Hand-over after my visit to a builder of small coating and analysis systems.

They need a turbomolecular pump with an ISO-K 100 inlet and its drive electronics attached. It hangs upright under a chamber or load lock that is vented several times a day. Today's pumps go back to the factory for every bearing change. They would take 1,500 a year.

What they ask for:
- At least 200 l/s of nitrogen and 1e-7 mbar or better, with no lubricant on the chamber side. Gases are air, nitrogen and argon.
- Their backing pumps hold 5 mbar at a KF 16 outlet.
- Full speed within two minutes, from 24 V DC at no more than 15 A.
- Room under the chamber: 230 mm high, 225 by 175 mm in plan, without plugs and hoses. One fitter lifts it, so 8 kg at most.
- It stands on a bench, or bolts to a frame plate with six M8 clearance holes on a 110 mm circle, using at least four.
- Cooling water comes in 8 mm hoses at up to 6 bar. The loop is copper and brass, and no aluminium may touch the water.
- The inlet flange is baked at 100 °C with the water on.
- Venting by hand, without tools, and gently.
- Four years between services. Wear parts are changed on site without disturbing the pumping stages, and the drive can be swapped alone.
- If the rotor seizes at full speed, the housing must hold together.
- Existing cables: four five-pole M12 plugs (two accessories, RS-485, service), a 26-pin D-sub for remote control and a three-pole bayonet power plug.

To win this, our works cost has to stay near €2,000.

We are a precision machining shop with a clean assembly room. We have one five-axis mill, already busy on one shift, and two fitters who can balance rotors.

## Design

**Five millibar behind the blades**

The backing pressure shapes the pump. At 5 mbar a nitrogen molecule flies about 0.013 mm between collisions (6.7e-5 m mbar / 5 mbar). Blade rows need free flight across gaps of a millimetre, so they cannot work against that. I put blades at the inlet, for speed, and below them a drag stage, where a fast smooth wall pulls the gas along shallow grooves.

The blades should move about as fast as the molecules, which average 470 m/s. A 110 mm rotor at 60,000 rpm gives π × 0.110 × 1,000 = 346 m/s at the tips. The longest blades start at a radius of 23 mm, so their roots carry ρω²(r₂² − r₁²)/2 = 138 MPa. That is easy for 7075-T6, which yields near 500 MPa.

I use six rotor rows with five stator rows between them. The inlet row is steep, at 40° and 10 mm high. Two rows at 30° follow, then three at 20°, which trade speed for compression. Rows stand about 1 to 1.3 mm apart. I estimate 245 l/s of nitrogen, still to be tested.

**Fitting it under the chamber**

The drag stage needs about 70 mm of grooved length. Laid out straight it would make the pump 237 mm high, and the limit is 230. So I fold it: gas goes down the outside of a rotating sleeve through 40 mm of grooves, round its lower end, and up 30 mm of grooves inside. The motor sits within the inner stator and costs no extra height.

The drive could go underneath, but its 50 mm would bring the height to 257 mm and block the way to the bearing. It goes on the side, against a flat on the base.

**Holding the gaps**

The sleeve runs 0.25 mm from the stators. In aluminium, its own spin would grow its radius by 0.16 mm (ρv²r/E), and 70 K of heat would add 0.08 mm, so the gap would be all but gone. A bought hoop-wound carbon tube, 93 by 96 mm, grows 0.033 mm by spin. It hangs from an aluminium hub that does grow when hot, so the outer stator's bore opens to a gap of 0.4 mm there.

A rotor milled from one piece would need blades cut inside 7 mm slots between rows. I make separate discs, open to the cutter from both sides, and shrink them on a stainless 303 shaft with 0.12 mm of interference. Their bores grow by up to 0.064 mm at speed and 0.015 mm more at 90 °C, which leaves 0.041 mm nominally. The price is a hoop stress near 250 MPa in the bores (0.12 / 34 × 71,700 MPa), about half of yield and the highest steady stress I find in the discs.

**Oil below, magnets above**

Two ball bearings would put lubricant at the inlet, which the brief forbids. Active magnetic bearings avoid that, but their coils, sensors and control don't fit a works cost of €2,000. I use one hybrid ball bearing, 8 × 19 × 6, at the foot, on the backing side. At the top, two stacks of four samarium-cobalt rings repel each other and centre the rotor without contact. The fixed stack sits 0.15 mm low, which lifts the rotor by an estimated 26 N and preloads the bearing.

A magnet bearing gives way under a shock, so a hardened pin on the rotor lands in a dry safety bearing after 0.2 mm. The magnet gap is 0.5 mm and the blade tips have 0.7 mm. At the sleeve, nearer the ball bearing, the rotor has moved only about 0.1 mm by then.

Felt tabs wipe oil onto a conical nut under the bearing. Spin drives the oil up the cone to the balls, and porous rods return what passes. Bearing, dampers and oil return sit in a cartridge that screws into the base from below, behind a cover with three screws. The blade stack stays closed.

**Housing and stators**

The casing is one piece of 6061 with the ISO-K flange and a three-armed spider that carries the magnet post. Bore and post seat are turned in one chucking, because the safety play is only 0.2 mm. The arms cost some inlet area.

The stator rows can't slide over the rotor, so each is two halves. That makes 15,000 halves a year, far too many for our one five-axis mill. They are stamped from 0.8 mm 5052 sheet with the vanes bent up in the die. Turned spacer rings clamp their rims, and a rubber cord on top, squeezed from 2 to 1.5 mm, takes up the heights.

Eight M5 screws of grade A4-80 hold casing to base. I estimate 2,000 N m from a seized rotor: 2,000 / 0.0675 / 8 = 3.7 kN each, or 261 MPa of shear on 14.2 mm² of thread.

On a bench the same torque would tear the pump off its rubber feet. So a laser-cut steel plate goes in the box, 200 by 170 mm to stay within the room under the chamber, and 10 mm thick, with the frame plate's six holes and a 66 mm opening for the end cover. It is fixed first, over a 140 mm hole in the bench top, by four M10 bolts 110 mm from the pump's axis: 2,000 / 0.110 / 4 = 4.5 kN each, or 78 MPa on 58 mm². They are countersunk, because the drive reaches over two of them. The pump is set on it without its feet, and five M8 × 20 screws of grade A4-80 go in from below: 2,000 / 0.055 / 5 = 7.3 kN each, or 199 MPa on 36.6 mm². The plate weighs 2.3 kg and is lifted by itself. The model shows the pump without it.

**Water, air and current**

Drilling the base for water would wet aluminium. Instead a hot-pressed brass ring with a milled channel and a soldered brass lid is screwed flat to the base, round the foot of the cartridge. The channel is 7 by 13 mm. At 6 bar the 2 mm lid sees about 3.7 MPa (pw²/2t²), and 5.5 MPa at the 9 bar of its test.

A hand knob turns the vent screw. One turn lifts its collar 0.91 mm, and the O-ring stands only 0.35 mm proud. Air then passes a 0.5 mm throttle to the foot of the drag stage, which spares the blades.

The motor is a bought 300 W frameless set. I limit the whole pump to 300 W as well, so its own supply current is 300 / 24 = 12.5 A. Its leads leave the vacuum through a glass-sealed feedthrough. The drive case is an extrusion of one section, sawn to 115 mm, with board slots and solid corners for the plate screws in the profile. Board and front plate form one module that is wired on the bench and slides in whole. Three M4 × 50 screws, reached from outside, hold the drive, which then unplugs.

**Order of assembly**

Pin and magnet rings go into the shaft. Hub and discs are stacked at 120 °C, and the shaft, cold from liquid nitrogen, drops through all in one stroke. Keeper, sleeve and motor magnet follow, and the whole rotor is balanced in two planes with set screws. Motor stator, feedthrough and drag stators go into the base. The rotor is lowered in, then cartridge and oil nut come from below. Stator halves go in sideways, each row followed by its spacer. The casing with its magnet post closes the stack, and the magnet nut is set through the spider's windows. Felts, cover, ports, cooling ring, feet and drive finish the pump.

**Check against the brief**

- Nitrogen speed of 200 l/s: to be tested; estimate 245.
- 1e-7 mbar: to be tested. Hydrogen is the weak gas, with an estimated compression of only about 1,000.
- No lubricant on the chamber side: met while the rotor turns; the oil sits behind the last drag stage. At standstill under vacuum its vapour can creep up to the chamber, so the manual has to call for venting at every stop, and a way to vent after a power cut with nobody there has to be worked out.
- 5 mbar backing: to be tested; I estimate that it bears about 20.
- Two minutes to full speed: to be tested; estimate 100 s.
- 15 A: met by rating, 12.5 A for the pump and 2 A for the accessories' fuse, 14.5 A together; the controller has to hold the motor to its share.
- Room: met, 207 mm high on its feet and 202 by 155 mm in plan with the vent open. On the bench plate it is 215 mm high and 216 by 170 mm in plan.
- 8 kg: met on estimate. I aimed at 6.7 kg and the pieces add up to about 7.2, so the first pump gets weighed.
- Frame plate: met with five M8 threads; the water ports take the sixth place. The feet screw out of the same threads.
- Water: met for material and hose size; the soldered lid is to be tested at 9 bar, to leave a margin over the loop's pressure (1.5 × 6).
- Bake at 100 °C: to be tested. Seals are FKM, and the rotor must stay under 90 °C, with argon too.
- Hand venting: met for one turn without tools; the rate is to be tested, estimate 35 mbar l/s.
- Four years between services: to be tested. Felts, rods and bearing change from below, but a rod through the inlet must hold the rotor for the bearing, so the pump comes off the chamber. A frame plate without an opening must come off even for the felts. The safety bearing wears with each landing and is reached only with the casing off, which opens the blade stack. That stays open: either it is shown to outlast the pump's landings, or the magnet post must be redesigned to come out through the inlet.
- Drive swapped alone: met on the bench. Under the chamber its 50 mm screws come out sideways, and the room given leaves only 23 mm, so without free space beside it the pump comes off first. That misses the brief, so I ask the buyer whether the drive's side can be cleared for a swap, or else the 131 mm in front of it that its length takes (115 + 2 × 8); for the second, a fixing and a motor plug that let the drive out toward its cables have to be worked out.
- Seized rotor: to be tested. The casing wall is only 4 mm at the neck and 5.5 mm at the flat beside the drive, with 2.8 mm at the seal there, and the frame must take the torque too. On a bench the feet can't hold it, so there the pump must run bolted to the steel plate from the box, and the bench must take the torque as the frame does.
- Cables: met for the connectors, all six on the front plate; the pins are to be checked against the customer's cables.
- €2,000: not costed; before release the bought parts have to be quoted and our machine and fitting hours added up. The passive magnets, stamped stators and extruded drive case serve it. The 9,000 bladed discs a year need a second shift on the five-axis mill, with about 12 minutes for each (1,800 h / 9,000); a trial disc has to show whether its blades can be milled in that time.

I have not yet put another way out for the drive, a vent for power cuts, a magnet post that comes out through the inlet or the trial disc into the model that follows. The 9 bar test, the costing, that vent and the open question of the safety bearing hold up its release, and so does the buyer's answer, because the drive's fixing is cut into the base.

design.py (build123d, millimetres) builds the pieces and their assembly, and ends with product, the parts list, where each made piece names the folder of its shop programs. Its other words: bodies: what moves as one, the first standing still; joins: how the copies of a body hold; joints: a tree, each at 0 in the pose drawn; order: each copy with the way it comes from, and how far; show: about six seconds of the product at work; comes_out: pulls right out; yearly: how many are made in a year; spec: the ratings, loads, sizes and flows of such a product; harnesses: wires and cables with their ends, holds and runs, cut to length; fills: oil, gas, sand, potting or vacuum in a vessel, not drawn; tolerances: datums, sizes and fits that matter, by piece. Part 1 of 3:

FILE: design.py
"""Turbomolecular drag pump, DN 100 ISO-K inlet, DN 16 KF outlet, water-cooled, with a 24 V drive on its side."""
from math import acos, atan2, cos, degrees, hypot, radians, sin, tan

from build123d import *


# Heights Z_... count from the underside of the base, angles from +x. A section is a list of (diameter, height).
EDGE = 0.3  # break on turned edges
G18, G18_PITCH, G14, G14_PITCH = 9.73, 0.907, 13.16, 1.337  # ISO 228 pipe threads G 1/8 and G 1/4
CORE = {2.5: 2.05, 3: 2.5, 4: 3.3, 5: 4.2, 6: 5, 8: 6.8, G18: 8.8, G14: 11.8}  # tap drills
THREAD = {2.5: 10, 3: 7, 4: 9}  # tapped depths
CLEAR = {2.5: 2.9, 3: 3.4, 4: 4.5, 5: 5.5}  # clearance holes
HEAD = {3: 5.5, 4: 7, 5: 8.5}  # ISO 4762 heads
COUNTERBORE = {3: 6, 4: 8, 5: 10}
FOOT_D, FOOT_H, FOOT_STUD = 12, 2, 8  # screwed into the mounting holes, and out again to bolt the pump down

# Casing
BODY_D, Z_JOINT, Z_TOP = 144, 77, 205
CASING_H = Z_TOP - Z_JOINT
FLANGE_D, FLANGE_T, RECESS_D, RECESS_H = 130, 12, 102, 4.5  # ISO 1609, DN 100 ISO-K
CLAW_IN, CLAW_OUT, CLAW_H, CLAW_R = 115, 125, 2, 1.2  # its claw groove
RIM_GROOVE_R = 1.5
NECK_D, NECK_H, BARREL_R, BARREL_FROM = 110, 15, 80, 52
FLUTES, FLUTE_FIRST, FLUTE_PITCH, FLUTE_R, FLUTE_DEPTH = 4, 27, 12, 6, 3
SPIDER_T, ARM_ANGLE, SPIDER_HUB_R, WINDOW_D, WINDOW_ARC, WINDOW_CORNER = 12, 60, 12, 100, 66, 4.5
STACK_D, TIP_ROOM_D = 120, 111.4  # bores round the spacers and the blades
CASING_FLAT = 65.5  # clears the drive

# Base
BASE_D, DRIVE_X, Z_BAND, Z_SCALLOP, SCALLOP_R = 124, -66, 56, 66, 40
SCALLOP_AT = BASE_D / 2 + SCALLOP_R + 0.3
SERVICE = -48  # the way that the water ports face
BOLT_R, BOLT_SPREAD, CASING_THREAD, SPIGOT_D = 67.5, 5, 11, STACK_D - 0.1
BOLT_ANGLES = [SERVICE + 90 * k + side * BOLT_SPREAD for k in range(4) for side in (-1, 1)]
Z_SPIGOT, WELL_D, Z_WELL, TOWER_D, SEAT_D, Z_SEAT = 81, 110, 45, 49, 86, 43  # room of the drag stages
MOTOR_D, MOTOR_BORE, MOTOR_H, Z_MOTOR = 44, 21, 32, 44
MOUNT_R, MOUNT_ANGLES, MOUNT_DEPTH = 55, [SERVICE + 60 * k for k in range(1, 6)], 12  # five M8 on 110
OUTLET_X, Z_OUTLET, OUTLET_BORE = -14, 32, 8
DRAIN_R, DRAIN_D = 29.5, 7.5  # from the last drag stage down to the outlet
DRAIN_Y = -(DRAIN_R**2 - OUTLET_X**2) ** 0.5
VENT_ANGLE, Z_VENT, VENT_FACE = -17, 66, 71
PURGE_ANGLE, Z_PURGE, PURGE_FACE = 3, 34, 61
SPOT_D, PURGE_D = 16, 4
PORT_STUD, PORT_DEPTH = {G18: 12, G14: 16}, {G18: 13.5, G14: 18}
PORT_SEAL = {G18: (13.5, 1.15), G14: (18.5, 1.5)}  # O-ring recesses
Z_LEADS, LEADS_POCKET, LEADS_SEAL, LEADS_BOLT_R = 31, (20, 36), 25.4, 16  # the feedthrough's port, with room for the coiled slack of the leads
Z_MOTOR_LEADS, LEADS_SLOT, LEADS_SLOT_R, Z_LEADS_SLOT = 36.5, 12, 21.8, 32  # they pass outside the cartridge
Z_SENSOR, SENSOR_D, SENSOR_L, SENSOR_R = 28, 4, 12, 20  # beside the ball bearing
OUTLET_DRILLING, LEADS_DRILLING = (OUTLET_BORE, BASE_D / 2 + DRAIN_Y + 2), (8, -DRIVE_X - 18)  # diameter, depth
SENSOR_DRILLING = (SENSOR_D + 0.1, -DRIVE_X - SENSOR_R)
VENT_DRILLING, PURGE_DRILLING = (CORE[G18], VENT_FACE - WELL_D / 2 + 2), (PURGE_D, PURGE_FACE - 15)
EARTH_X, Z_EARTH = -25, 30
DRIVE_SCREWS = [(-30, 64), (52, 64), (-30, 14)]  # y, z

# Cooling ring, drawn with its ports toward +x
COOLER_H, COOLER_IN, COOLER_OUT, COOLER_W, COOLER_SLIT, COOLER_PLAY = 19, 63, 94, 80, 4, 1
WATER_ANGLE, WATER_FACE, WATER_DEPTH, WATER_THREAD = 11, 60, 19.5, 10
BANJO_H, BANJO_BLOCK, HOSE_AT, HOSE_L, HOSE_D = 21, 15, 13.5, 21, 8
CHANNEL_R, CHANNEL_W, CHANNEL_H, CHANNEL_END, LID_W, LID_T = 39, 7, 15, 15, 10, 2
COOLER_BOLT_R, COOLER_BOLTS, COOLER_SINK, EAR_D = 51, (35, -35, 150, -150), 5, 13

# Blade stack
# Each hub stands out equally on both sides of its web, so its bore grows evenly: by 0.064 at most at speed, and by 0.015 more at 90 C.
TIP_D, SHAFT_D, HUB_D, HUB_OUT, SHRINK, BLADE_T, ROW_GAP = 110, 34, 44, 3.5, 0.12, 0.8, 1
INLET_ROW, UPPER_ROW, LOWER_ROW = (10, 46, 16, 40), (6, 50, 24, 30), (4, 70, 28, 20)  # height, root, blades, slant
INLET_H, UPPER_PITCH, LOWER_PITCH = (row[0] + 2 * HUB_OUT for row in (INLET_ROW, UPPER_ROW, LOWER_ROW))
Z_DRAG_HUB, DRAG_HUB_H, DRAG_BOSS_D, DRAG_BOSS_OUT, DRAG_DISH = 83, 7, 42, 3, (52, 89, 2.5)
Z_LOWER_DISCS = [Z_DRAG_HUB + DRAG_HUB_H + DRAG_BOSS_OUT + k * LOWER_PITCH for k in range(3)]
Z_UPPER_DISCS = [Z_LOWER_DISCS[-1] + LOWER_PITCH + k * UPPER_PITCH for k in range(3)]  # the last is the inlet disc
Z_LOWER_STATORS, Z_UPPER_STATORS = ([z - HUB_OUT + ROW_GAP for z in discs] for discs in (Z_LOWER_DISCS[1:], Z_UPPER_DISCS))
UPPER_VANES, LOWER_VANES = (26, 14, 30), (36, 12, 22)  # root radius, vanes in a half, slant
STATOR_BORE, SHEET, SPLIT, VANE_TIP, VANE_SLOT, SPOKE, RELIEF, END_LAND = 45.4, 0.8, 0.15, 52.5, 0.8, 1.6, 0.3, 3
STEP_D, STEP_H = 115, 1.3  # each spacer centres on this step of the one under it
RIM_D = STEP_D - 0.2
Z_STACK_SPRING, RING_ROOM = Z_UPPER_STATORS[-1] + UPPER_PITCH - STEP_H, 1.5  # a 2 mm cord is squeezed to 1.5
STACK_RELIEF = 1  # over the top spacer's step, so that only the cord presses on the stack

# Drag stages
SLEEVE_IN, SLEEVE_OUT, Z_SLEEVE, DRAG_GAP, PILOT_PLAY, STARTS = 93, 96, 50, 0.25, 0.08, 12
OUTER_GROOVE, INNER_GROOVE = (96, 5, 1.2), (96, 4, 0.7)  # lead, width, depth
INTAKE_GAP = 0.4  # the outer gap widens to this at the hub, which grows when hot
OUTER_DRAG_H, OUTER_GROOVED = Z_LOWER_STATORS[0] - Z_SLEEVE, Z_DRAG_HUB + DRAG_HUB_H - Z_SLEEVE
INNER_DRAG_BORE, INNER_DRAG_H, INNER_FOOT, DRAG_BOLT_R, DRAG_BOLT_GRIP = 69, 37, 7, 39, 24

# Bearings and oil
Z_COVER, COVER_FACE, COVER_D, COVER_BOLT_R, COVER_SINK, COVER_SEAL = 6, 0.5, 62, 26.5, 2.5, (41, 46.4)
CARTRIDGE_D, CARTRIDGE_H, CARTRIDGE_BORE, CARTRIDGE_LIP, FELT_ROOM = 34, 37, 16, 13, 31
CARTRIDGE_THREAD, CARTRIDGE_PITCH, CARTRIDGE_THREAD_FROM, CARTRIDGE_THREAD_TO = 36, 1.5, 6.5, 13
COLLAR_D, COLLAR_H, COLLAR_SINK, COLLAR_SLOT = 39, 3.5, 0.5, (4, 1.5)
FELT_T, WIPER_T, FELT_H, FELT_BORE, WIPER_TIPS, WIPER_TAB = 5, 1, 14, 14, 8.3, 2  # the stack works either way up
WICKS, WICK_R, WICK_D, WICK_L, WICK_HOLE, WICK_FOOT = 9, 13.7, 2.5, 19, 2.7, 2 * FELT_T + WIPER_T - 0.5  # the wicks dip into the felt
CATCH_D, CATCH_H, SLINGER_D, Z_SLINGER = 26, 2.3, 12.4, 34.2  # oil that has passed the bearing is flung into a groove that the wicks drain
Z_BEARING, BEARING, INNER_RING_D = 25, (8, 19, 6), 11.5  # size 698
RETAINER_D, RETAINER_H, RETAINER_BORE, RETAINER_PIN_R, RETAINER_PIN = 22, 4.5, 14, 8.7, (1.6, 2.5)  # M22 x 1
OIL_NUT_H, OIL_NUT_D, OIL_NUT_LIP, OIL_NUT_TIP, OIL_NUT_TIP_H, OIL_NUT_HEX, STUD_H = 18, 12.8, 0.8, 8.2, 3, 7, 8
ROTOR_MAGNET, Z_ROTOR_MAGNET = (14, 20, 24), 48
SPIN_RING, FIXED_RING, RINGS, Z_RINGS, RING_OFFSET = (22, 28, 4), (16, 21, 4), 4, 149, 0.15  # the offset, set by the magnet nut, lifts the rotor with 26 N
Z_CUP, PIN_D, PIN_TIP, PIN_SEAT, PIN_OUT, PIN_VENT, PIN_SHANK, PIN_STOP, LIFT = 141, 6, 4.6, 10, 10.5, 2, 6.03, 6.8, 0.5  # the rotor can rise by LIFT
CUP_D = SPIN_RING[1] - 0.05  # keeps the brittle rings in compression at speed
Z_SHAFT_COLLAR, Z_SHAFT_TOP = Z_DRAG_HUB - DRAG_BOSS_OUT - 3, Z_UPPER_DISCS[-1] + INLET_H + 1
Z_KEEPER, KEEPER_D, KEEPER_SPIGOT, KEEPER_H, KEEPER_PIN = Z_RINGS + RINGS * SPIN_RING[2], 41, 5.5, 9.5, 3
BALANCE_HOLES, BALANCE_DEPTH, LOWER_BALANCE_R, UPPER_BALANCE_R = 8, 4, 14, 16.5  # two planes of M3 holes for set screws
SAFETY, Z_POST, POST_HEAD, POST_SHANK, POST_SEAT, POST_BORE = (5, 11, 5), 144, 2, 11, 8, 5
SAFETY_SEAT, SAFETY_KEEPER = SAFETY[1] - 0.012, (9.6, 13, 2)  # bore, seat and height of the ring under the bearing
POST_THREAD, POST_NECK, POST_NUT_H, POST_NUT_FLATS, FLATS_H, LOCK_NUT_H = 14, 12.6, 15, 19, 5, 7  # M14 x 1
Z_FIXED_RINGS, Z_SPIDER = Z_RINGS - RING_OFFSET, Z_TOP - RECESS_H - SPIDER_T

# Stub, plug, vent screw and knob
KF_D, KF_RECESS, KF_RECESS_H, KF_RIM, KF_TAPER = 30, 17.2, 2.5, 3, 15  # ISO 2861, DN 16 KF
STUB_L, STUB_TUBE, STUB_COLLAR, STUB_COLLAR_H, STUB_FLATS, STUB_FLAT = 21, 18, 20.5, 2, 15, (3, 8)
PLUG_COLLAR, PLUG_COLLAR_H, PLUG_HEX, PLUG_H = 15.5, 2, 13, 10
KNOB_D, KNOB_H, KNOB_FLUTES, KNOB_FLUTE_R, KNOB_OFF = 25, 11, 8, 9, 3
VENT_HEAD, VENT_HEAD_FROM, VENT_HEAD_TO = 19, KNOB_OFF + 1.5, KNOB_OFF + 8.5  # knurled, inside the knob

# Drive. Its plates are drawn as seen from the front, about the middle of their lower edge.
BOX_W, BOX_H, BOX_L, BOX_WALL, PLATE_T, BOX_RIB, BOX_DIP, BOX_BOSS, BOX_ROUND = 50, 137, 115, 3, 8, 5, 1.5, 8, 1.5
BOX_X, BOX_Y = DRIVE_X - BOX_W / 2, -BASE_D / 2 + PLATE_T
PLATE_SINK = 5.7
PLATE_SCREWS = [(side * (BOX_W / 2 - 4), z) for side in (-1, 1) for z in (4, BOX_H - 4)]
SOCKETS, SOCKET_THREAD = [(-9.5, 117.5), (12.5, 117.5), (12.5, 83), (12.5, 60)], 14  # M12 sockets in M14 x 1
DSUB_AT, DSUB_POSTS, DSUB_HOLE, DSUB_POCKET = (-9.5, 79.5), 33.3, (10, 27, 2.5), (15, 43)  # IEC 60807 shell size A
POWER_AT, POWER_SCREWS, POWER_D, POWER_POCKET = (7.5, 29), 18.5, 18, 28
LAMP_AT, LAMP_D, PANEL_T = (19.5, 71.5), 4, 2
BOARD_T, BOARD_SLOT, BOARD_L, BOARD_H = 1.6, 2.1, BOX_L - 0.4, 127.4
LEADS_WINDOW, WINDOW_EDGE = 41, 0.8  # chamfered on both sides, as the motor tail slides through
TUBE_D, TUBE_L, TUBE_SINK = 10, BOX_W - BOX_WALL, 7  # the drive screws lie in tubes from the outer wall
BOARD_X = BOX_X - BOX_W / 2 + BOX_BOSS + (BOARD_SLOT - BOARD_T) / 2
# Where the leads land on the board, from its middle: toward the rear, upward
BOARD_POWER, BOARD_MOTOR, BOARD_LAMP, BOARD_DSUB = (-48, -33.5), [(-10 + 20 * k, -33) for k in range(3)], (-46, -3), (-31, 14)
BOARD_WIRE, BOARD_SENSORS, BOARD_SOCKETS = 2.15, (-20, -12), [(-31, 49), (-43, 39), (-43, 28), (-43, -13)]
BOARD_HOLE, BOARD_HOLES = TUBE_D + 1, [(y - BOX_Y - BOX_L / 2, z - BOX_H / 2) for y, z in DRIVE_SCREWS]
# Two blocks make one module of board and front plate, so that it is wired in the open and no lead is pulled as it slides in
BLOCK_W, BLOCK_L, BLOCK_HOLE_AT, BLOCK_GRIP, BLOCK_SPAN, BOARD_FIXING = 8, 16, 12, 3.5, 52, 3.2
Z_BLOCKS = [DSUB_AT[1] + side * BLOCK_SPAN / 2 for side in (-1, 1)]
BOARD_BLOCKS, PLATE_BLOCKS = [((BLOCK_W - BOX_L) / 2, z - BOX_H / 2) for z in Z_BLOCKS], [(BOARD_X + BOARD_T + BLOCK_HOLE_AT - BOX_X, z) for z in Z_BLOCKS]
BOND_AT, BOND_WASHER, LUG_T, PLATE_TAP = (-5, 10), (3.2, 6, 0.5), 0.8, (6.5, 3, 5.5)  # the earth lead's screw; drilled depth, size and tapped depth behind the front plate
BOARD_MOUNTS, TIE_MOUNT_H, TIE_MOUNT_D, TIE_SLOT = [(6.5, -16.5), (26.5, -16.5)], 8, 6, (3, 1.5)  # tie mounts that carry the motor tail over the parts

UP = (Align.CENTER, Align.CENTER, Align.MIN)
DOWN = (Align.CENTER, Align.CENTER, Align.MAX)


def polar(r, angle):
    return r * cos(radians(angle)), r * sin(radians(angle))


def eased(section, edge=EDGE):
    """The section, which runs anticlockwise, with its square outer corners broken."""
    out = []
    for a, b, c in zip(section[-1:] + section, section, section[1:] + section[:1]):
        u, v = (Vector((q[0] - b[0]) / 2, q[1] - b[1]) for q in (a, c))
        if edge and b[0] and len(b) == len(c) == 2 and v.cross(u).Z > 0.99 * u.length * v.length and min(u.length, v.length) > 2.2 * edge:
            out += [(b[0] + 2 * w.X, b[1] + w.Y) for w in (u.normalized() * edge, v.normalized() * edge)]
        else:
            out.append(b)
    return out


def half_section(section, edge=EDGE):
    """A third number in a point is the radius of an arc that ends there."""
    points = eased(section, edge)
    with BuildSketch() as s:
        with BuildLine():
            for a, b in zip(points, points[1:] + points[:1]):
                ends = (a[0] / 2, a[1]), (b[0] / 2, b[1])
                RadiusArc(*ends, -b[2]) if len(b) == 3 else Line(*ends)
        make_face()
    return s.sketch


def turned(section, edge=EDGE):
    with BuildPart() as p:
        revolve(Plane.XZ * half_section(section, edge), Axis.Z)
    return p.part


def ring(bore, outside, height):
    return [(bore, 0), (outside, 0), (outside, height), (bore, height)]


def drilled(d, depth, tap=0, tap_depth=0):
    """The room of a blind hole with its drill point, from z = 0 downward."""
    mouth = [(d, -tap_depth), (tap, -tap_depth), (tap, 0)] if tap else [(d, 0)]
    return turned([(0, -depth - d / 2 * tan(radians(20))), (d, -depth), *mouth, (0, 0)], 0)


def tapped(d, depth):
    return drilled(CORE[d], depth + d / 2, d, depth)


def port_room(thread):
    """The room of a pipe-thread port with its O-ring recess."""
    (seal_d, seal_h), depth = PORT_SEAL[thread], PORT_DEPTH[thread]
    return turned([(0, -depth - 2.5), (CORE[thread], -depth - 2.5), (CORE[thread], -depth), (thread, -depth), (thread, -seal_h), (seal_d, -seal_h), (seal_d, 0), (0, 0)], 0)


def port_stud(thread, bore=0, length=None):
    """The start of a section: a pipe thread under z = 0, with its relief."""
    length, neck = length or PORT_STUD[thread], CORE[thread] - 0.6
    return [(bore, -length), (neck, -length), (thread, 0.8 - length), (thread, -2.5), (neck, -2.5), (neck, 0)]


def radial(angle, r, z, aside=0):
    """A place on the side of the pump, with z outward and y up."""
    return Rot(0, 0, angle) * Pos(r, aside, z) * Location(Plane.YZ)


def flats(across, start, height):
    """What a mill takes off for two spanner flats."""
    return [Pos(0, side * (across / 2 + 5), start) * Box(40, 10, height, align=UP, mode=Mode.PRIVATE) for side in (-1, 1)]


OUTLET, LEADS = radial(-90, BASE_D / 2, Z_OUTLET, OUTLET_X), radial(180, -DRIVE_X, Z_LEADS)
VENT, PURGE = radial(VENT_ANGLE, VENT_FACE, Z_VENT), radial(PURGE_ANGLE, PURGE_FACE, Z_PURGE)
EARTH = radial(90, BASE_D / 2, Z_EARTH, -EARTH_X)
DRIVE_HOLES = [radial(180, -DRIVE_X, z, -y) for y, z in DRIVE_SCREWS]
WATER_PORTS = [radial(side * WATER_ANGLE, WATER_FACE, COOLER_H / 2) for side in (-1, 1)]
COVER_BOLTS = [polar(COVER_BOLT_R, 120 * k) for k in range(3)]
DRAG_BOLTS = [polar(DRAG_BOLT_R, 90 + 120 * k) for k in range(3)]
LEADS_BOLTS = [polar(LEADS_BOLT_R, 30 + 120 * k) for k in range(3)]
MOTOR_LEADS, SENSOR = radial(180, -DRIVE_X, Z_MOTOR_LEADS), radial(180, -DRIVE_X, Z_SENSOR)
LOWER_BALANCE, UPPER_BALANCE = ([polar(r, 360 * k / BALANCE_HOLES) for k in range(BALANCE_HOLES)] for r in (LOWER_BALANCE_R, UPPER_BALANCE_R))
FLIP = Rot(180, 0, 0)

# ---------------------------------------------------------------- housing
FLANGE_BACK, SHOULDER = CASING_H - FLANGE_T, Z_STACK_SPRING + RING_ROOM - Z_JOINT
CASING = [(STACK_D + 5.4, 0), (BODY_D, 0), (BODY_D, BARREL_FROM), (NECK_D, FLANGE_BACK - NECK_H, BARREL_R), (NECK_D, FLANGE_BACK),
          (FLANGE_D, FLANGE_BACK), (FLANGE_D, CASING_H), (RECESS_D, CASING_H), (RECESS_D, CASING_H - RECESS_H), (0, CASING_H - RECESS_H),
          (0, Z_SPIDER - Z_JOINT), (RECESS_D, Z_SPIDER - Z_JOINT), (RECESS_D, SHOULDER + 11.5), (TIP_ROOM_D, SHOULDER + 3.5),
          (TIP_ROOM_D, SHOULDER + STACK_RELIEF), (STEP_D + 0.4, SHOULDER + STACK_RELIEF), (STEP_D + 0.4, SHOULDER), (STACK_D, SHOULDER), (STACK_D, RING_ROOM), (STACK_D + 5.4, RING_ROOM)]
FLUTE_AT = [(BODY_D / 2 - FLUTE_DEPTH + FLUTE_R, FLUTE_FIRST + k * FLUTE_PITCH) for k in range(FLUTES)]
Z_THREAD_END, Z_CORE_END, CARTRIDGE_CORE = Z_COVER + CARTRIDGE_THREAD_TO + 2.5, Z_COVER + CARTRIDGE_THREAD_TO + 5, CARTRIDGE_THREAD - CARTRIDGE_PITCH


def windows():
    with BuildSketch() as s:
        with PolarLocations(SPIDER_HUB_R + WINDOW_ARC, 3, ARM_ANGLE + 60):
            Circle(WINDOW_ARC)
        Circle(WINDOW_D / 2, mode=Mode.INTERSECT)
        fillet([v for v in s.vertices() if abs(hypot(v.X, v.Y) - WINDOW_D / 2) < 0.01 and abs(v.Y) > 0.01], WINDOW_CORNER)
    return s.sketch


def make_casing():
    with BuildPart() as p:
        with BuildSketch(Plane.XZ.rotated((0, 0, 180))):
            add(half_section(CASING))
            with Locations(*FLUTE_AT):
                Circle(FLUTE_R, mode=Mode.SUBTRACT)
            with Locations((FLANGE_D / 2, CASING_H - FLANGE_T / 2)):
                Circle(RIM_GROOVE_R, mode=Mode.SUBTRACT)
            with Locations(((CLAW_IN + CLAW_OUT) / 4, FLANGE_BACK)):
                RectangleRounded((CLAW_OUT - CLAW_IN) / 2, 2 * CLAW_H, CLAW_R, mode=Mode.SUBTRACT)
        revolve(axis=Axis.Z)
        extrude(Pos(0, 0, Z_SPIDER - Z_JOINT) * windows(), SPIDER_T, mode=Mode.SUBTRACT)
        with Locations((0, 0, Z_SPIDER - Z_JOINT)):
            Cylinder(POST_SHANK / 2, POST_SEAT + 1.5, align=UP, mode=Mode.SUBTRACT)
        with Locations((-CASING_FLAT - 10, 0)):
            Box(20, BODY_D, FLANGE_BACK - NECK_H, align=UP, mode=Mode.SUBTRACT)
        add([Pos(*polar(BOLT_R, a)) * FLIP * tapped(5, CASING_THREAD) for a in BOLT_ANGLES], mode=Mode.SUBTRACT)
    return p.part


def base_outline(d):
    """A circle, drawn out by two tangents to the face that takes the drive."""
    corner = (DRIVE_X, BASE_D / 2)
    x, y = polar(d / 2, degrees(atan2(corner[1], corner[0]) - acos(d / 2 / hypot(*corner))))
    with BuildSketch() as s:
        with BuildLine():
            Polyline((x, y), corner, (DRIVE_X, -BASE_D / 2), (x, -y))
            ThreePointArc((x, -y), (d / 2, 0), (x, y))
        make_face()
    return s.sketch


def cooler_outline(play=0, reach=BASE_D / 2):
    with BuildSketch() as s:
        Rectangle(BODY_D, COOLER_W + 2 * play, align=(Align.MIN, Align.CENTER))
        Circle(reach, mode=Mode.INTERSECT)
        Circle(COOLER_OUT / 2 + play)
        with Locations(*[polar(COOLER_BOLT_R, a) for a in COOLER_BOLTS[2:]]):
            Circle(EAR_D / 2 + play)
        fillet([v for v in s.vertices() if abs(hypot(v.X, v.Y) - COOLER_OUT / 2 - play) < 0.01], 4.5 - play)
    return s.sketch


def leads_slot():
    with BuildSketch() as s, Locations((-LEADS_SLOT_R / 2, 0)):
        SlotOverall(LEADS_SLOT_R, LEADS_SLOT)
    return s.sketch


def make_base():
    with BuildPart() as p:
        extrude(base_outline(BASE_D), Z_BAND)
        with BuildSketch(Plane.XY.offset(Z_BAND)):
            add(base_outline(BODY_D))
            with Locations(polar(SCALLOP_AT, SERVICE), polar(SCALLOP_AT, SERVICE + 90)):
                Circle(SCALLOP_R, mode=Mode.SUBTRACT)
        extrude(amount=Z_SCALLOP - Z_BAND)
        extrude(Pos(0, 0, Z_SCALLOP) * base_outline(BODY_D), Z_JOINT - Z_SCALLOP)
        Cylinder(SPIGOT_D / 2, Z_SPIGOT, align=UP)
        # Rooms for the drag stages, the motor and the bearing cartridge
        add(turned([(TOWER_D, Z_SEAT), (SEAT_D, Z_SEAT), (SEAT_D, Z_WELL), (WELL_D, Z_WELL), (WELL_D, Z_SPIGOT), (TOWER_D, Z_SPIGOT)], 0), mode=Mode.SUBTRACT)
        add(turned([(0, 0), (COOLER_IN, 0), (COOLER_IN, Z_COVER), (COLLAR_D + 0.4, Z_COVER), (COLLAR_D + 0.4, Z_COVER + COLLAR_H), (CARTRIDGE_THREAD, Z_COVER + COLLAR_H),
                    (CARTRIDGE_THREAD, Z_THREAD_END), (CARTRIDGE_CORE, Z_THREAD_END), (CARTRIDGE_CORE, Z_CORE_END), (CARTRIDGE_D, Z_CORE_END),
                    (CARTRIDGE_D, Z_MOTOR), (MOTOR_D, Z_MOTOR), (MOTOR_D, Z_SPIGOT), (0, Z_SPIGOT)], 0), mode=Mode.SUBTRACT)
        extrude(Pos(0, 0, Z_LEADS_SLOT) * leads_slot(), Z_MOTOR - Z_LEADS_SLOT, mode=Mode.SUBTRACT)
        with BuildSketch():
            add(cooler_outline(COOLER_PLAY, BODY_D / 2), rotation=SERVICE)
            Circle((COOLER_IN - COOLER_PLAY) / 2, mode=Mode.SUBTRACT)
        extrude(amount=COOLER_H, mode=Mode.SUBTRACT)
        with Locations(*[polar(BOLT_R, a) for a in BOLT_ANGLES]):
            Cylinder(CLEAR[5] / 2, Z_JOINT, align=UP, mode=Mode.SUBTRACT)
        with Locations(*[polar(BOLT_R, a) for a in BOLT_ANGLES[4:]]):
            Cylinder(COUNTERBORE[5] / 2, Z_SCALLOP, align=UP, mode=Mode.SUBTRACT)
        add([*[Pos(*polar(MOUNT_R, a)) * FLIP * tapped(8, MOUNT_DEPTH) for a in MOUNT_ANGLES],
             *[Pos(*polar(COOLER_BOLT_R, SERVICE + a), COOLER_H) * FLIP * tapped(4, THREAD[4]) for a in COOLER_BOLTS],
             *[Pos(x, y, Z_COVER) * FLIP * tapped(4, THREAD[4]) for x, y in COVER_BOLTS],
             *[LEADS * Pos(x, y) * tapped(3, THREAD[3]) for x, y in LEADS_BOLTS],
             *[Pos(x, y, Z_SEAT) * tapped(3, THREAD[3]) for x, y in DRAG_BOLTS],
             *[place * tapped(4, THREAD[4]) for place in (*DRIVE_HOLES, EARTH)]], mode=Mode.SUBTRACT)
        # Ports and their drillings
        with Locations(VENT, PURGE):
            Cylinder(SPOT_D / 2, 3, align=UP, mode=Mode.SUBTRACT)
        with Locations(LEADS):
            CounterBoreHole(LEADS_POCKET[0] / 2, LEADS_SEAL / 2, RING_ROOM, LEADS_POCKET[1])
        for room in (OUTLET * port_room(G14), VENT * port_room(G18), PURGE * port_room(G18),
                     OUTLET * drilled(*OUTLET_DRILLING), Pos(OUTLET_X, DRAIN_Y, Z_SEAT) * drilled(DRAIN_D, Z_SEAT - Z_OUTLET),
                     MOTOR_LEADS * drilled(*LEADS_DRILLING), SENSOR * drilled(*SENSOR_DRILLING), VENT * drilled(*VENT_DRILLING), PURGE * drilled(*PURGE_DRILLING)):
            add(room, mode=Mode.SUBTRACT)
    return p.part


def channel(width):
    with BuildSketch() as s:
        SlotArc(CenterArc((0, 0), CHANNEL_R, CHANNEL_END, 360 - 2 * CHANNEL_END), width)
    return s.sketch


def cooler_plan():
    with BuildSketch() as s:
        add(cooler_outline())
        fillet([v for v in s.vertices() if abs(hypot(v.X, v.Y) - BASE_D / 2) < 0.01 and abs(v.Y) > 1], 3)
        with Locations(*[Rot(0, 0, side * WATER_ANGLE) * Pos(WATER_FACE + 5, 0) for side in (-1, 1)]):
            Rectangle(10, 40, mode=Mode.SUBTRACT)
        Circle(COOLER_IN / 2, mode=Mode.SUBTRACT)
        Rectangle(BODY_D, COOLER_SLIT, align=(Align.MIN, Align.CENTER), mode=Mode.SUBTRACT)
    return s.sketch


def make_cooling_ring():
    with BuildPart() as p:
        extrude(cooler_plan(), COOLER_H)
        extrude(channel(CHANNEL_W), CHANNEL_H, dir=(0, 0, 1), mode=Mode.SUBTRACT)
        extrude(channel(LID_W), LID_T, dir=(0, 0, 1), mode=Mode.SUBTRACT)
        with Locations(*[Pos(*polar(COOLER_BOLT_R, a)) * FLIP for a in COOLER_BOLTS]):
            CounterBoreHole(CLEAR[4] / 2, COUNTERBORE[4] / 2, COOLER_SINK)
        add([place * drilled(CORE[G18], WATER_DEPTH, G18, WATER_THREAD) for place in WATER_PORTS], mode=Mode.SUBTRACT)
    return p.part


def make_cooling_lid():
    with BuildPart() as p:
        extrude(channel(LID_W - 0.3), LID_T, dir=(0, 0, 1))
    return p.part


END_COVER = [(0, COVER_FACE), (COVER_D, COVER_FACE), (COVER_D, Z_COVER), (0, Z_COVER)]
JACK_HOLE = polar(COVER_BOLT_R, 60)  # one of the cover's screws, turned in here, lifts it off


def cover_notches():
    with BuildSketch() as s:
        with PolarLocations(COVER_BOLT_R + COUNTERBORE[4] / 2, len(COVER_BOLTS)):
            SlotCenterToCenter(COUNTERBORE[4], COUNTERBORE[4])
    return s.sketch


def make_end_cover():
    with BuildPart() as p:
        add(turned(END_COVER))
        add(Pos(0, 0, Z_COVER - RING_ROOM) * turned(ring(*COVER_SEAL, RING_ROOM), 0), mode=Mode.SUBTRACT)
        extrude(cover_notches(), COVER_FACE + COVER_SINK, mode=Mode.SUBTRACT)
        for d, places in ((CLEAR[4], COVER_BOLTS), (4, [JACK_HOLE])):
            with Locations(*places):
                Hole(d / 2)
    return p.part


# ---------------------------------------------------------------- rotor
SHAFT = [(d, z - Z_BEARING) for d, z in [
    (0, Z_BEARING - STUD_H), (4.6, Z_BEARING - STUD_H), (6, Z_BEARING - STUD_H + 0.7), (6, Z_BEARING - 1.5), (4.6, Z_BEARING - 1.5), (4.6, Z_BEARING + 0.5),
    (BEARING[0], Z_BEARING + 0.5), (BEARING[0], Z_BEARING + BEARING[2]), (10.5, Z_BEARING + BEARING[2]), (SLINGER_D, Z_SLINGER), (SLINGER_D, Z_SLINGER + 0.3),
    (11, Z_SLINGER + 0.3), (11, Z_SLINGER + 3.3), (ROTOR_MAGNET[0] - 0.04, Z_SLINGER + 4.8), (ROTOR_MAGNET[0] - 0.04, Z_ROTOR_MAGNET + ROTOR_MAGNET[2]),
    (19, Z_ROTOR_MAGNET + ROTOR_MAGNET[2]), (19, Z_SHAFT_COLLAR), (SHAFT_D + 4, Z_SHAFT_COLLAR), (SHAFT_D + 4, Z_DRAG_HUB - DRAG_BOSS_OUT), (SHAFT_D + SHRINK, Z_DRAG_HUB - DRAG_BOSS_OUT),
    (SHAFT_D + SHRINK, Z_SHAFT_TOP - 1), (SHAFT_D - 0.6, Z_SHAFT_TOP), (CUP_D, Z_SHAFT_TOP), (CUP_D, Z_RINGS), (24, Z_RINGS), (24, Z_CUP), (0, Z_CUP)]]


def make_shaft():
    with BuildPart() as p:
        add(turned(SHAFT))
        add(Pos(0, 0, Z_CUP - Z_BEARING) * drilled(PIN_D, PIN_SEAT + 2), mode=Mode.SUBTRACT)
        add([Pos(x, y, Z_SHAFT_COLLAR - Z_BEARING) * FLIP * tapped(3, BALANCE_DEPTH) for x, y in LOWER_BALANCE], mode=Mode.SUBTRACT)
    return p.part


def blade_row(row):
    """Flat radial blades with blunted edges, on z = 0. They rise anticlockwise, the way the rotor turns."""
    height, root_d, count, slant = row
    lean, land = height / 2 / tan(radians(slant)), BLADE_T / 2 / sin(radians(slant))
    edge = lean + land - EDGE / tan(radians(slant))
    with BuildPart() as blade:
        with BuildSketch(Plane.YZ.offset(root_d / 2 - 2)):
            Polygon((-edge, EDGE), (-edge, 0), (land - lean, 0), (edge, height - EDGE), (edge, height), (lean - land, height), align=None)
        extrude(amount=TIP_D / 2)
        Cylinder(TIP_D / 2, 3 * height, mode=Mode.INTERSECT)
    return [Rot(0, 0, 360 * k / count) * blade.part for k in range(count)]


def disc_section(row, d, bore=SHAFT_D):
    web, top = HUB_OUT + row[0], 2 * HUB_OUT + row[0]
    return [(bore, 0), (HUB_D, 0), (HUB_D, HUB_OUT), (d, HUB_OUT), (d, web), (HUB_D, web), (HUB_D, top), (bore, top)]


def rotor_disc(row):
    with BuildPart() as p:
        add(turned(disc_section(row, row[1]), 0))
        chamfer([edge for face in (p.faces().sort_by(Axis.Z)[k] for k in (0, -1)) for edge in face.edges()], EDGE)
        with Locations((0, 0, HUB_OUT)):
            add(blade_row(row))
    return p.part


def make_inlet_disc():
    return rotor_disc(INLET_ROW)


def make_upper_disc():
    return rotor_disc(UPPER_ROW)


def make_lower_disc():
    return rotor_disc(LOWER_ROW)


def drag_hub_section(bore=SHAFT_D):
    seat, top = SLEEVE_IN - 0.03, DRAG_HUB_H + DRAG_BOSS_OUT
    return [(bore, -DRAG_BOSS_OUT), (DRAG_BOSS_D, -DRAG_BOSS_OUT), (DRAG_BOSS_D, 0), (seat, 0), (seat, DRAG_HUB_H - 1), (SLEEVE_OUT, DRAG_HUB_H - 1), (SLEEVE_OUT, DRAG_HUB_H),
            (DRAG_BOSS_D, DRAG_HUB_H), (DRAG_BOSS_D, top), (bore, top)]


DRAG_SLEEVE = ring(SLEEVE_IN, SLEEVE_OUT, Z_DRAG_HUB + DRAG_HUB_H - 1 - Z_SLEEVE)
KEEPER = [(SPIN_RING[0] + 1, 0), (CUP_D + 0.05, 0), (CUP_D + 0.05, KEEPER_SPIGOT), (KEEPER_D, KEEPER_SPIGOT), (KEEPER_D, KEEPER_H), (SPIN_RING[0] + 1, KEEPER_H)]
KEEPER_PINS = [polar(UPPER_BALANCE_R, 180 * k + 180 / BALANCE_HOLES) for k in range(2)]  # a rod from the inlet holds the rotor here while the oil nut is turned
PIN_STOP_H = Z_POST + SAFETY_KEEPER[2] - LIFT - Z_CUP
LANDING_PIN = [(PIN_VENT, -PIN_SEAT), (PIN_SHANK, -PIN_SEAT), (PIN_SHANK, 0), (8, 0), (8, 2), (PIN_STOP, 2), (PIN_STOP, PIN_STOP_H), (PIN_TIP, PIN_STOP_H),
               (PIN_TIP, PIN_OUT), (PIN_VENT, PIN_OUT)]  # the bore vents its seat
OIL_NUT = [(0, -OIL_NUT_H), (OIL_NUT_TIP, -OIL_NUT_H), (OIL_NUT_TIP, OIL_NUT_TIP_H - OIL_NUT_H), (OIL_NUT_D, OIL_NUT_LIP),
           (INNER_RING_D + 0.2, OIL_NUT_LIP), (INNER_RING_D + 0.2, 0), (0, 0)]


def make_drag_hub():
    """Its long boss and thin web keep the shrink seat tight at speed."""
    with BuildPart() as p:
        add(turned(drag_hub_section()))
        with Locations((0, 0, 0), (0, 0, DRAG_HUB_H - DRAG_DISH[2])):
            add(turned(ring(*DRAG_DISH), 0), mode=Mode.SUBTRACT)
    return p.part


def make_magnet_keeper():
    """Its flange is the upper balancing plane, within reach through the spider's windows."""
    with BuildPart() as p:
        add(turned(KEEPER))
        for d, places in ((3, UPPER_BALANCE), (KEEPER_PIN, KEEPER_PINS)):
            with Locations(*places):
                Hole(d / 2)
    return p.part


def make_landing_pin():
    return turned(LANDING_PIN)


def make_oil_nut():
    """The cone widens all the way to a lip inside the bearing, which throws the oil at the balls."""
    with BuildPart() as p:
        add(turned(OIL_NUT))
        add(tapped(6, STUD_H + 1), mode=Mode.SUBTRACT)
        with BuildSketch(Plane.XY.offset(-OIL_NUT_H)):
            Circle(OIL_NUT_TIP)
            RegularPolygon(OIL_NUT_HEX / 2, 6, major_radius=False, mode=Mode.SUBTRACT)
        extrude(amount=OIL_NUT_TIP_H, mode=Mode.SUBTRACT)
    return p.part


# ---------------------------------------------------------------- stators
def vane_layout(vanes):
    """Where each vane's bend lies, and the flat outlines of a vane and its window. The bend starts on the x axis."""
    root, count, _ = vanes
    pitch = (180 - 2 * END_LAND) / count

    def trapezoid(x0, x1, margin):
        return [(x0, RELIEF), *[(x, (RELIEF + margin) / cos(radians(pitch)) - x * tan(radians(pitch))) for x in (x0, x1)], (x1, RELIEF)]

    return [END_LAND + k * pitch for k in range(1, count + 1)], trapezoid(root, VANE_TIP, SPOKE + VANE_SLOT), trapezoid(root - VANE_SLOT, VANE_TIP + VANE_SLOT, SPOKE)


def bend_allowance(slant):
    return radians(slant) * 1.38 * SHEET


def stator_half(vanes):
    """Half a sheet ring whose vanes are bent up from radial spokes, against the slant of the rotor's blades."""
    (root, _, slant), (angles, flap, window) = vanes, vane_layout(vanes)
    bend = Axis((0, 0, 2 * SHEET), (-1, 0, 0))
    with BuildPart() as vane:
        with BuildSketch(Plane.XZ):
            with Locations((root, 0)):
                Rectangle(VANE_TIP - root, SHEET, align=Align.MIN)
        section = vane.pending_faces[0]
        extrude(section, RELIEF, dir=(0, 1, 0))
        revolve(section, bend, slant)
        leaf = Face(Wire.make_polygon([(root, 0), *[(x, y + bend_allowance(slant)) for x, y in flap[1:3]], (VANE_TIP, 0)]))
        add(Solid.extrude(leaf, (0, 0, SHEET)).rotate(bend, slant))
    with BuildPart() as p:
        with BuildSketch():
            Circle(RIM_D / 2)
            Circle(STATOR_BORE / 2, mode=Mode.SUBTRACT)
            split(bisect_by=Plane.XZ.offset(-SPLIT), keep=Keep.BOTTOM)
            with Locations(*[Rot(0, 0, a) for a in angles]):
                Polygon(*window, align=None, mode=Mode.SUBTRACT)
        extrude(amount=SHEET)
        add([Rot(0, 0, a) * vane.part for a in angles])
    return p.part


def make_upper_stator_half():
    return stator_half(UPPER_VANES)


def make_lower_stator_half():
    return stator_half(LOWER_VANES)


def stepped_top(d, top):
    return [(d, top - STEP_H), (STEP_D, top - STEP_H), (STEP_D, top), (TIP_ROOM_D, top)]


def spacer_section(pitch):
    """It bears on the rim of the stator on z = 0, and its skirt keeps the two halves together."""
    return [(STEP_D + 0.06, 0.2 - STEP_H), (STACK_D - 0.06, 0.2 - STEP_H), *stepped_top(STACK_D - 0.06, pitch), (TIP_ROOM_D, SHEET), (STEP_D + 0.06, SHEET)]


def make_upper_spacer():
    return turned(spacer_section(UPPER_PITCH))


def make_lower_spacer():
    return turned(spacer_section(LOWER_PITCH))


def drag_grooves(root_d, crest_d, groove, start, height, hand):
    """The rooms of a multi-start helical groove. The lower flank of the first passes +x at z = 0."""
    lead, width, _ = groove
    first, span = hand * 360 * (start - width * (hand > 0)) / lead, 360 * width / lead
    with BuildSketch(Plane.XY.offset(start)) as s:
        with BuildLine():
            root, crest = (CenterArc((0, 0), d / 2, first, span) for d in (root_d, crest_d))
            Line(root @ 0, crest @ 0)
            Line(root @ 1, crest @ 1)
        make_face()
    room = Solid.extrude_linear_with_rotation(s.sketch.face(), (0, 0, start), (0, 0, height), hand * 360 * height / lead)
    return [Rot(0, 0, 360 * k / STARTS) * room for k in range(STARTS)]


OUTER_BORE, INTAKE_BORE, OUTER_SEAT, INNER_D = SLEEVE_OUT + 2 * DRAG_GAP, SLEEVE_OUT + 2 * INTAKE_GAP, Z_SPIGOT - Z_SLEEVE, SLEEVE_IN - 2 * DRAG_GAP
OUTER_DRAG = [(OUTER_BORE, 0), (WELL_D - 2, 0), (WELL_D - 2, OUTER_SEAT - 5), (WELL_D - PILOT_PLAY, OUTER_SEAT - 5), (WELL_D - PILOT_PLAY, OUTER_SEAT), (STACK_D - 0.2, OUTER_SEAT),
              *stepped_top(STACK_D - 0.2, OUTER_DRAG_H), (TIP_ROOM_D, OUTER_GROOVED), (INTAKE_BORE, OUTER_GROOVED)]  # vent air passes down its outside
INNER_DRAG = [(INNER_DRAG_BORE, 0), (SEAT_D - PILOT_PLAY, 0), (SEAT_D - PILOT_PLAY, INNER_FOOT), (INNER_D, INNER_FOOT), (INNER_D, INNER_DRAG_H), (INNER_DRAG_BORE, INNER_DRAG_H)]


def make_outer_drag_stator():
    """Left-hand grooves: the sleeve drags the gas down."""
    with BuildPart() as p:
        add(turned(OUTER_DRAG))
        add(drag_grooves(OUTER_BORE + 2 * OUTER_GROOVE[2], OUTER_BORE - 1, OUTER_GROOVE, -1, OUTER_GROOVED + 2, -1), mode=Mode.SUBTRACT)
    return p.part


def make_inner_drag_stator():
    """Right-hand grooves: the sleeve drags the gas up again."""
    with BuildPart() as p:
        add(turned(INNER_DRAG))
        add(drag_grooves(INNER_D - 2 * INNER_GROOVE[2], INNER_D + 1, INNER_GROOVE, INNER_FOOT - 1, INNER_DRAG_H - INNER_FOOT + 2, 1), mode=Mode.SUBTRACT)
        with Locations(*[(x, y, INNER_DRAG_H) for x, y in DRAG_BOLTS]):
            CounterBoreHole(CLEAR[3] / 2, COUNTERBORE[3] / 2, INNER_DRAG_H - DRAG_BOLT_GRIP)
    return p.part


# ---------------------------------------------------------------- bearings and oil
POST_L, POST_STACK, SAFETY_TOP = Z_SPIDER - Z_POST, Z_FIXED_RINGS + RINGS * FIXED_RING[2] - Z_POST, SAFETY_KEEPER[2] + SAFETY[2]
POST_RELIEF, POST_THREAD_FROM, POST_THREAD_TO = 19.5, 21.5, POST_L - 1
POST = [(SAFETY_KEEPER[1], 0), (FIXED_RING[1], 0), (FIXED_RING[1], POST_HEAD), (FIXED_RING[0] - 0.03, POST_HEAD), (FIXED_RING[0] - 0.03, POST_RELIEF),
        (POST_NECK, POST_RELIEF), (POST_NECK, POST_THREAD_FROM), (POST_THREAD, POST_THREAD_FROM), (POST_THREAD, POST_THREAD_TO),
        (POST_NECK, POST_THREAD_TO + 0.7), (POST_NECK, POST_L), (POST_SHANK + 0.04, POST_L), (POST_SHANK + 0.04, POST_L + POST_SEAT),
        (POST_BORE, POST_L + POST_SEAT), (POST_BORE, SAFETY_TOP + 3), (SAFETY_KEEPER[0], SAFETY_TOP + 3), (SAFETY_KEEPER[0], SAFETY_TOP),
        (SAFETY_SEAT, SAFETY_TOP), (SAFETY_SEAT, SAFETY_KEEPER[2]), SAFETY_KEEPER[1:]]  # a puller hooks in the room over the safety bearing, and draws it with its keeper
WAVE_SPRING = ring(FIXED_RING[0] + 0.5, FIXED_RING[1], Z_FIXED_RINGS - Z_POST - POST_HEAD)  # holds the fixed rings up against the magnet nut with 150 N
BEARING_KEEPER = ring(SAFETY_KEEPER[0], SAFETY_KEEPER[1] + 0.04, SAFETY_KEEPER[2])
POST_NUT = ring(POST_THREAD, FIXED_RING[1], POST_NUT_H)
RACE, RACE_TOP = Z_BEARING - Z_COVER, Z_BEARING - Z_COVER + BEARING[2]
DAMPER_D, DAMPER_W, DAMPER_AT, DAMPER_ROOM = BEARING[1] + 2.4, 2, RACE + BEARING[2] / 2, 1.2  # 1.5 cords, squeezed to 1.2
CATCH_TOP, THREAD_NECK = WICK_FOOT + WICK_L, CARTRIDGE_THREAD - 2.1

CARTRIDGE = [(FELT_ROOM, COLLAR_SINK), (COLLAR_D, COLLAR_SINK), (COLLAR_D, COLLAR_H), (THREAD_NECK, COLLAR_H), (THREAD_NECK, CARTRIDGE_THREAD_FROM), (CARTRIDGE_THREAD, CARTRIDGE_THREAD_FROM),
             (CARTRIDGE_THREAD, CARTRIDGE_THREAD_TO - 1), (CARTRIDGE_D - 0.04, CARTRIDGE_THREAD_TO), (CARTRIDGE_D - 0.04, RACE_TOP), (CARTRIDGE_D - 1, RACE_TOP), (CARTRIDGE_D - 1, CARTRIDGE_H),
             (CARTRIDGE_BORE, CARTRIDGE_H), (CARTRIDGE_BORE, CATCH_TOP + 1.5), (CARTRIDGE_LIP, CATCH_TOP + 1.5), (CARTRIDGE_LIP, CATCH_TOP + 0.5), (CARTRIDGE_BORE, CATCH_TOP + 0.5),
             (CARTRIDGE_BORE, CATCH_TOP), (CATCH_D, CATCH_TOP), (CATCH_D, CATCH_TOP - CATCH_H), (CARTRIDGE_BORE, CATCH_TOP - CATCH_H), (CARTRIDGE_BORE, RACE_TOP + DAMPER_ROOM), (BEARING[1] + 0.1, RACE_TOP + DAMPER_ROOM),
             (BEARING[1] + 0.1, DAMPER_AT + DAMPER_W / 2), (DAMPER_D, DAMPER_AT + DAMPER_W / 2), (DAMPER_D, DAMPER_AT - DAMPER_W / 2), (BEARING[1] + 0.1, DAMPER_AT - DAMPER_W / 2), (BEARING[1] + 0.1, RACE),
             (RETAINER_D + 0.4, RACE), (RETAINER_D + 0.4, RACE - 1.5), (RETAINER_D, RACE - 1.5), (RETAINER_D, FELT_H), (FELT_ROOM, FELT_H)]
RETAINER = [(RETAINER_BORE, 0), (RETAINER_D, 0), (RETAINER_D, RETAINER_H), (16.5, RETAINER_H), (16.5, RETAINER_H - 0.5), (RETAINER_BORE, RETAINER_H - 0.5)]
FELT_D = FELT_ROOM - 0.4
OUTER_RING = [(INNER_RING_D + 0.1, 1.2), (16, 1.2), (16, 0), (BEARING[1], 0), (BEARING[1], BEARING[2]), (16, BEARING[2]), (16, BEARING[2] - 1.2), (INNER_RING_D + 0.1, BEARING[2] - 1.2)]  # with balls and cage


def make_magnet_post():
    return turned(POST)


def make_bearing_keeper():
    return turned(BEARING_KEEPER)


def make_magnet_nut():
    with BuildPart() as p:
        add(turned(POST_NUT))
        add(flats(POST_NUT_FLATS, POST_NUT_H - FLATS_H, FLATS_H), mode=Mode.SUBTRACT)
    return p.part


def make_bearing_cartridge():
    """Screwed into the base by the slots in its collar. Its top keeps the oil in and the motor leads off the shaft."""
    with BuildPart() as p:
        add(turned(CARTRIDGE))
        with PolarLocations(WICK_R, WICKS):
            Cylinder(WICK_HOLE / 2, CATCH_TOP, align=UP, mode=Mode.SUBTRACT)
        Box(COLLAR_D, COLLAR_SLOT[0], COLLAR_SINK + COLLAR_SLOT[1], align=UP, mode=Mode.SUBTRACT)
    return p.part


def make_bearing_retainer():
    with BuildPart() as p:
        add(turned(RETAINER))
        add([Pos(side * RETAINER_PIN_R, 0) * FLIP * drilled(*RETAINER_PIN) for side in (-1, 1)], mode=Mode.SUBTRACT)
    return p.part


def make_oil_felt():
    return turned(ring(FELT_BORE, FELT_D, FELT_T), 0)


def wiper_hole():
    """Three light tabs touch the cone."""
    with BuildSketch() as s:
        Circle(FELT_BORE / 2)
        with PolarLocations(WIPER_TIPS / 2, 3):
            Rectangle(FELT_BORE, WIPER_TAB, align=(Align.MIN, Align.CENTER), mode=Mode.SUBTRACT)
    return s.sketch


def make_wiper_felt():
    with BuildPart() as p:
        Cylinder(FELT_D / 2, WIPER_T, align=UP)
        extrude(wiper_hole(), WIPER_T, mode=Mode.SUBTRACT)
    return p.part


# ---------------------------------------------------------------- ports
KF_BACK = STUB_L - KF_RIM - (KF_D - STUB_TUBE) / 2 * tan(radians(KF_TAPER))
OUTLET_STUB = [*port_stud(G14, OUTLET_BORE), (STUB_COLLAR, 0), (STUB_COLLAR, STUB_COLLAR_H), (STUB_TUBE, STUB_COLLAR_H), (STUB_TUBE, KF_BACK), (KF_D, STUB_L - KF_RIM), (KF_D, STUB_L),
               (KF_RECESS, STUB_L), (KF_RECESS, STUB_L - KF_RECESS_H), (OUTLET_BORE, STUB_L - KF_RECESS_H)]
PURGE_PLUG = [*port_stud(G18), (PLUG_COLLAR, 0), (PLUG_COLLAR, PLUG_H - 0.8), (PLUG_HEX - 0.4, PLUG_H), (0, PLUG_H)]
VENT_SCREW = [*port_stud(G18), (PLUG_COLLAR, 0), (PLUG_COLLAR, VENT_HEAD_FROM - 0.5), (PLUG_COLLAR + 1, VENT_HEAD_FROM), (VENT_HEAD, VENT_HEAD_FROM), (VENT_HEAD, VENT_HEAD_TO), (0, VENT_HEAD_TO)]
VENT_BORE, VENT_CROSS, VENT_CROSS_AT = 3, 0.5, -1.3  # once the collar is off its O-ring, this throttle lets in 35 mbar l/s, which spares the blades


def make_outlet_stub():
    with BuildPart() as p:
        add(turned(OUTLET_STUB))
        add(flats(STUB_FLATS, *STUB_FLAT), mode=Mode.SUBTRACT)
    return p.part


def make_purge_plug():
    with BuildPart() as p:
        add(turned(PURGE_PLUG))
        with BuildSketch(Plane.XY.offset(PLUG_COLLAR_H)):
            Circle(PLUG_COLLAR)
            RegularPolygon(PLUG_HEX / 2, 6, major_radius=False, mode=Mode.SUBTRACT)
        extrude(amount=PLUG_H, mode=Mode.SUBTRACT)
    return p.part


def make_vent_screw():
    with BuildPart() as p:
        add(turned(VENT_SCREW))
        add(Pos(0, 0, -PORT_STUD[G18]) * FLIP * drilled(VENT_BORE, PORT_STUD[G18]), mode=Mode.SUBTRACT)
        with Locations(Pos(0, 0, VENT_CROSS_AT) * Rot(-90, 0, 0)):
            Cylinder(VENT_CROSS / 2, G18, align=UP, mode=Mode.SUBTRACT)
    return p.part


def make_vent_knob():
    """Moulded over the head of the vent screw."""
    with BuildPart() as p:
        add(turned([(0, 0), (KNOB_D, 0), (KNOB_D - 0.4, KNOB_H - 0.8), (KNOB_D - 2, KNOB_H), (0, KNOB_H)], 0))
        add(Pos(0, 0, -KNOB_OFF) * turned(VENT_SCREW), mode=Mode.SUBTRACT)
        with PolarLocations(KNOB_D / 2 + KNOB_FLUTE_R - 1, KNOB_FLUTES, 180 / KNOB_FLUTES):
            Cone(KNOB_FLUTE_R, KNOB_FLUTE_R + 0.2, KNOB_H, align=UP, mode=Mode.SUBTRACT)
    return p.part
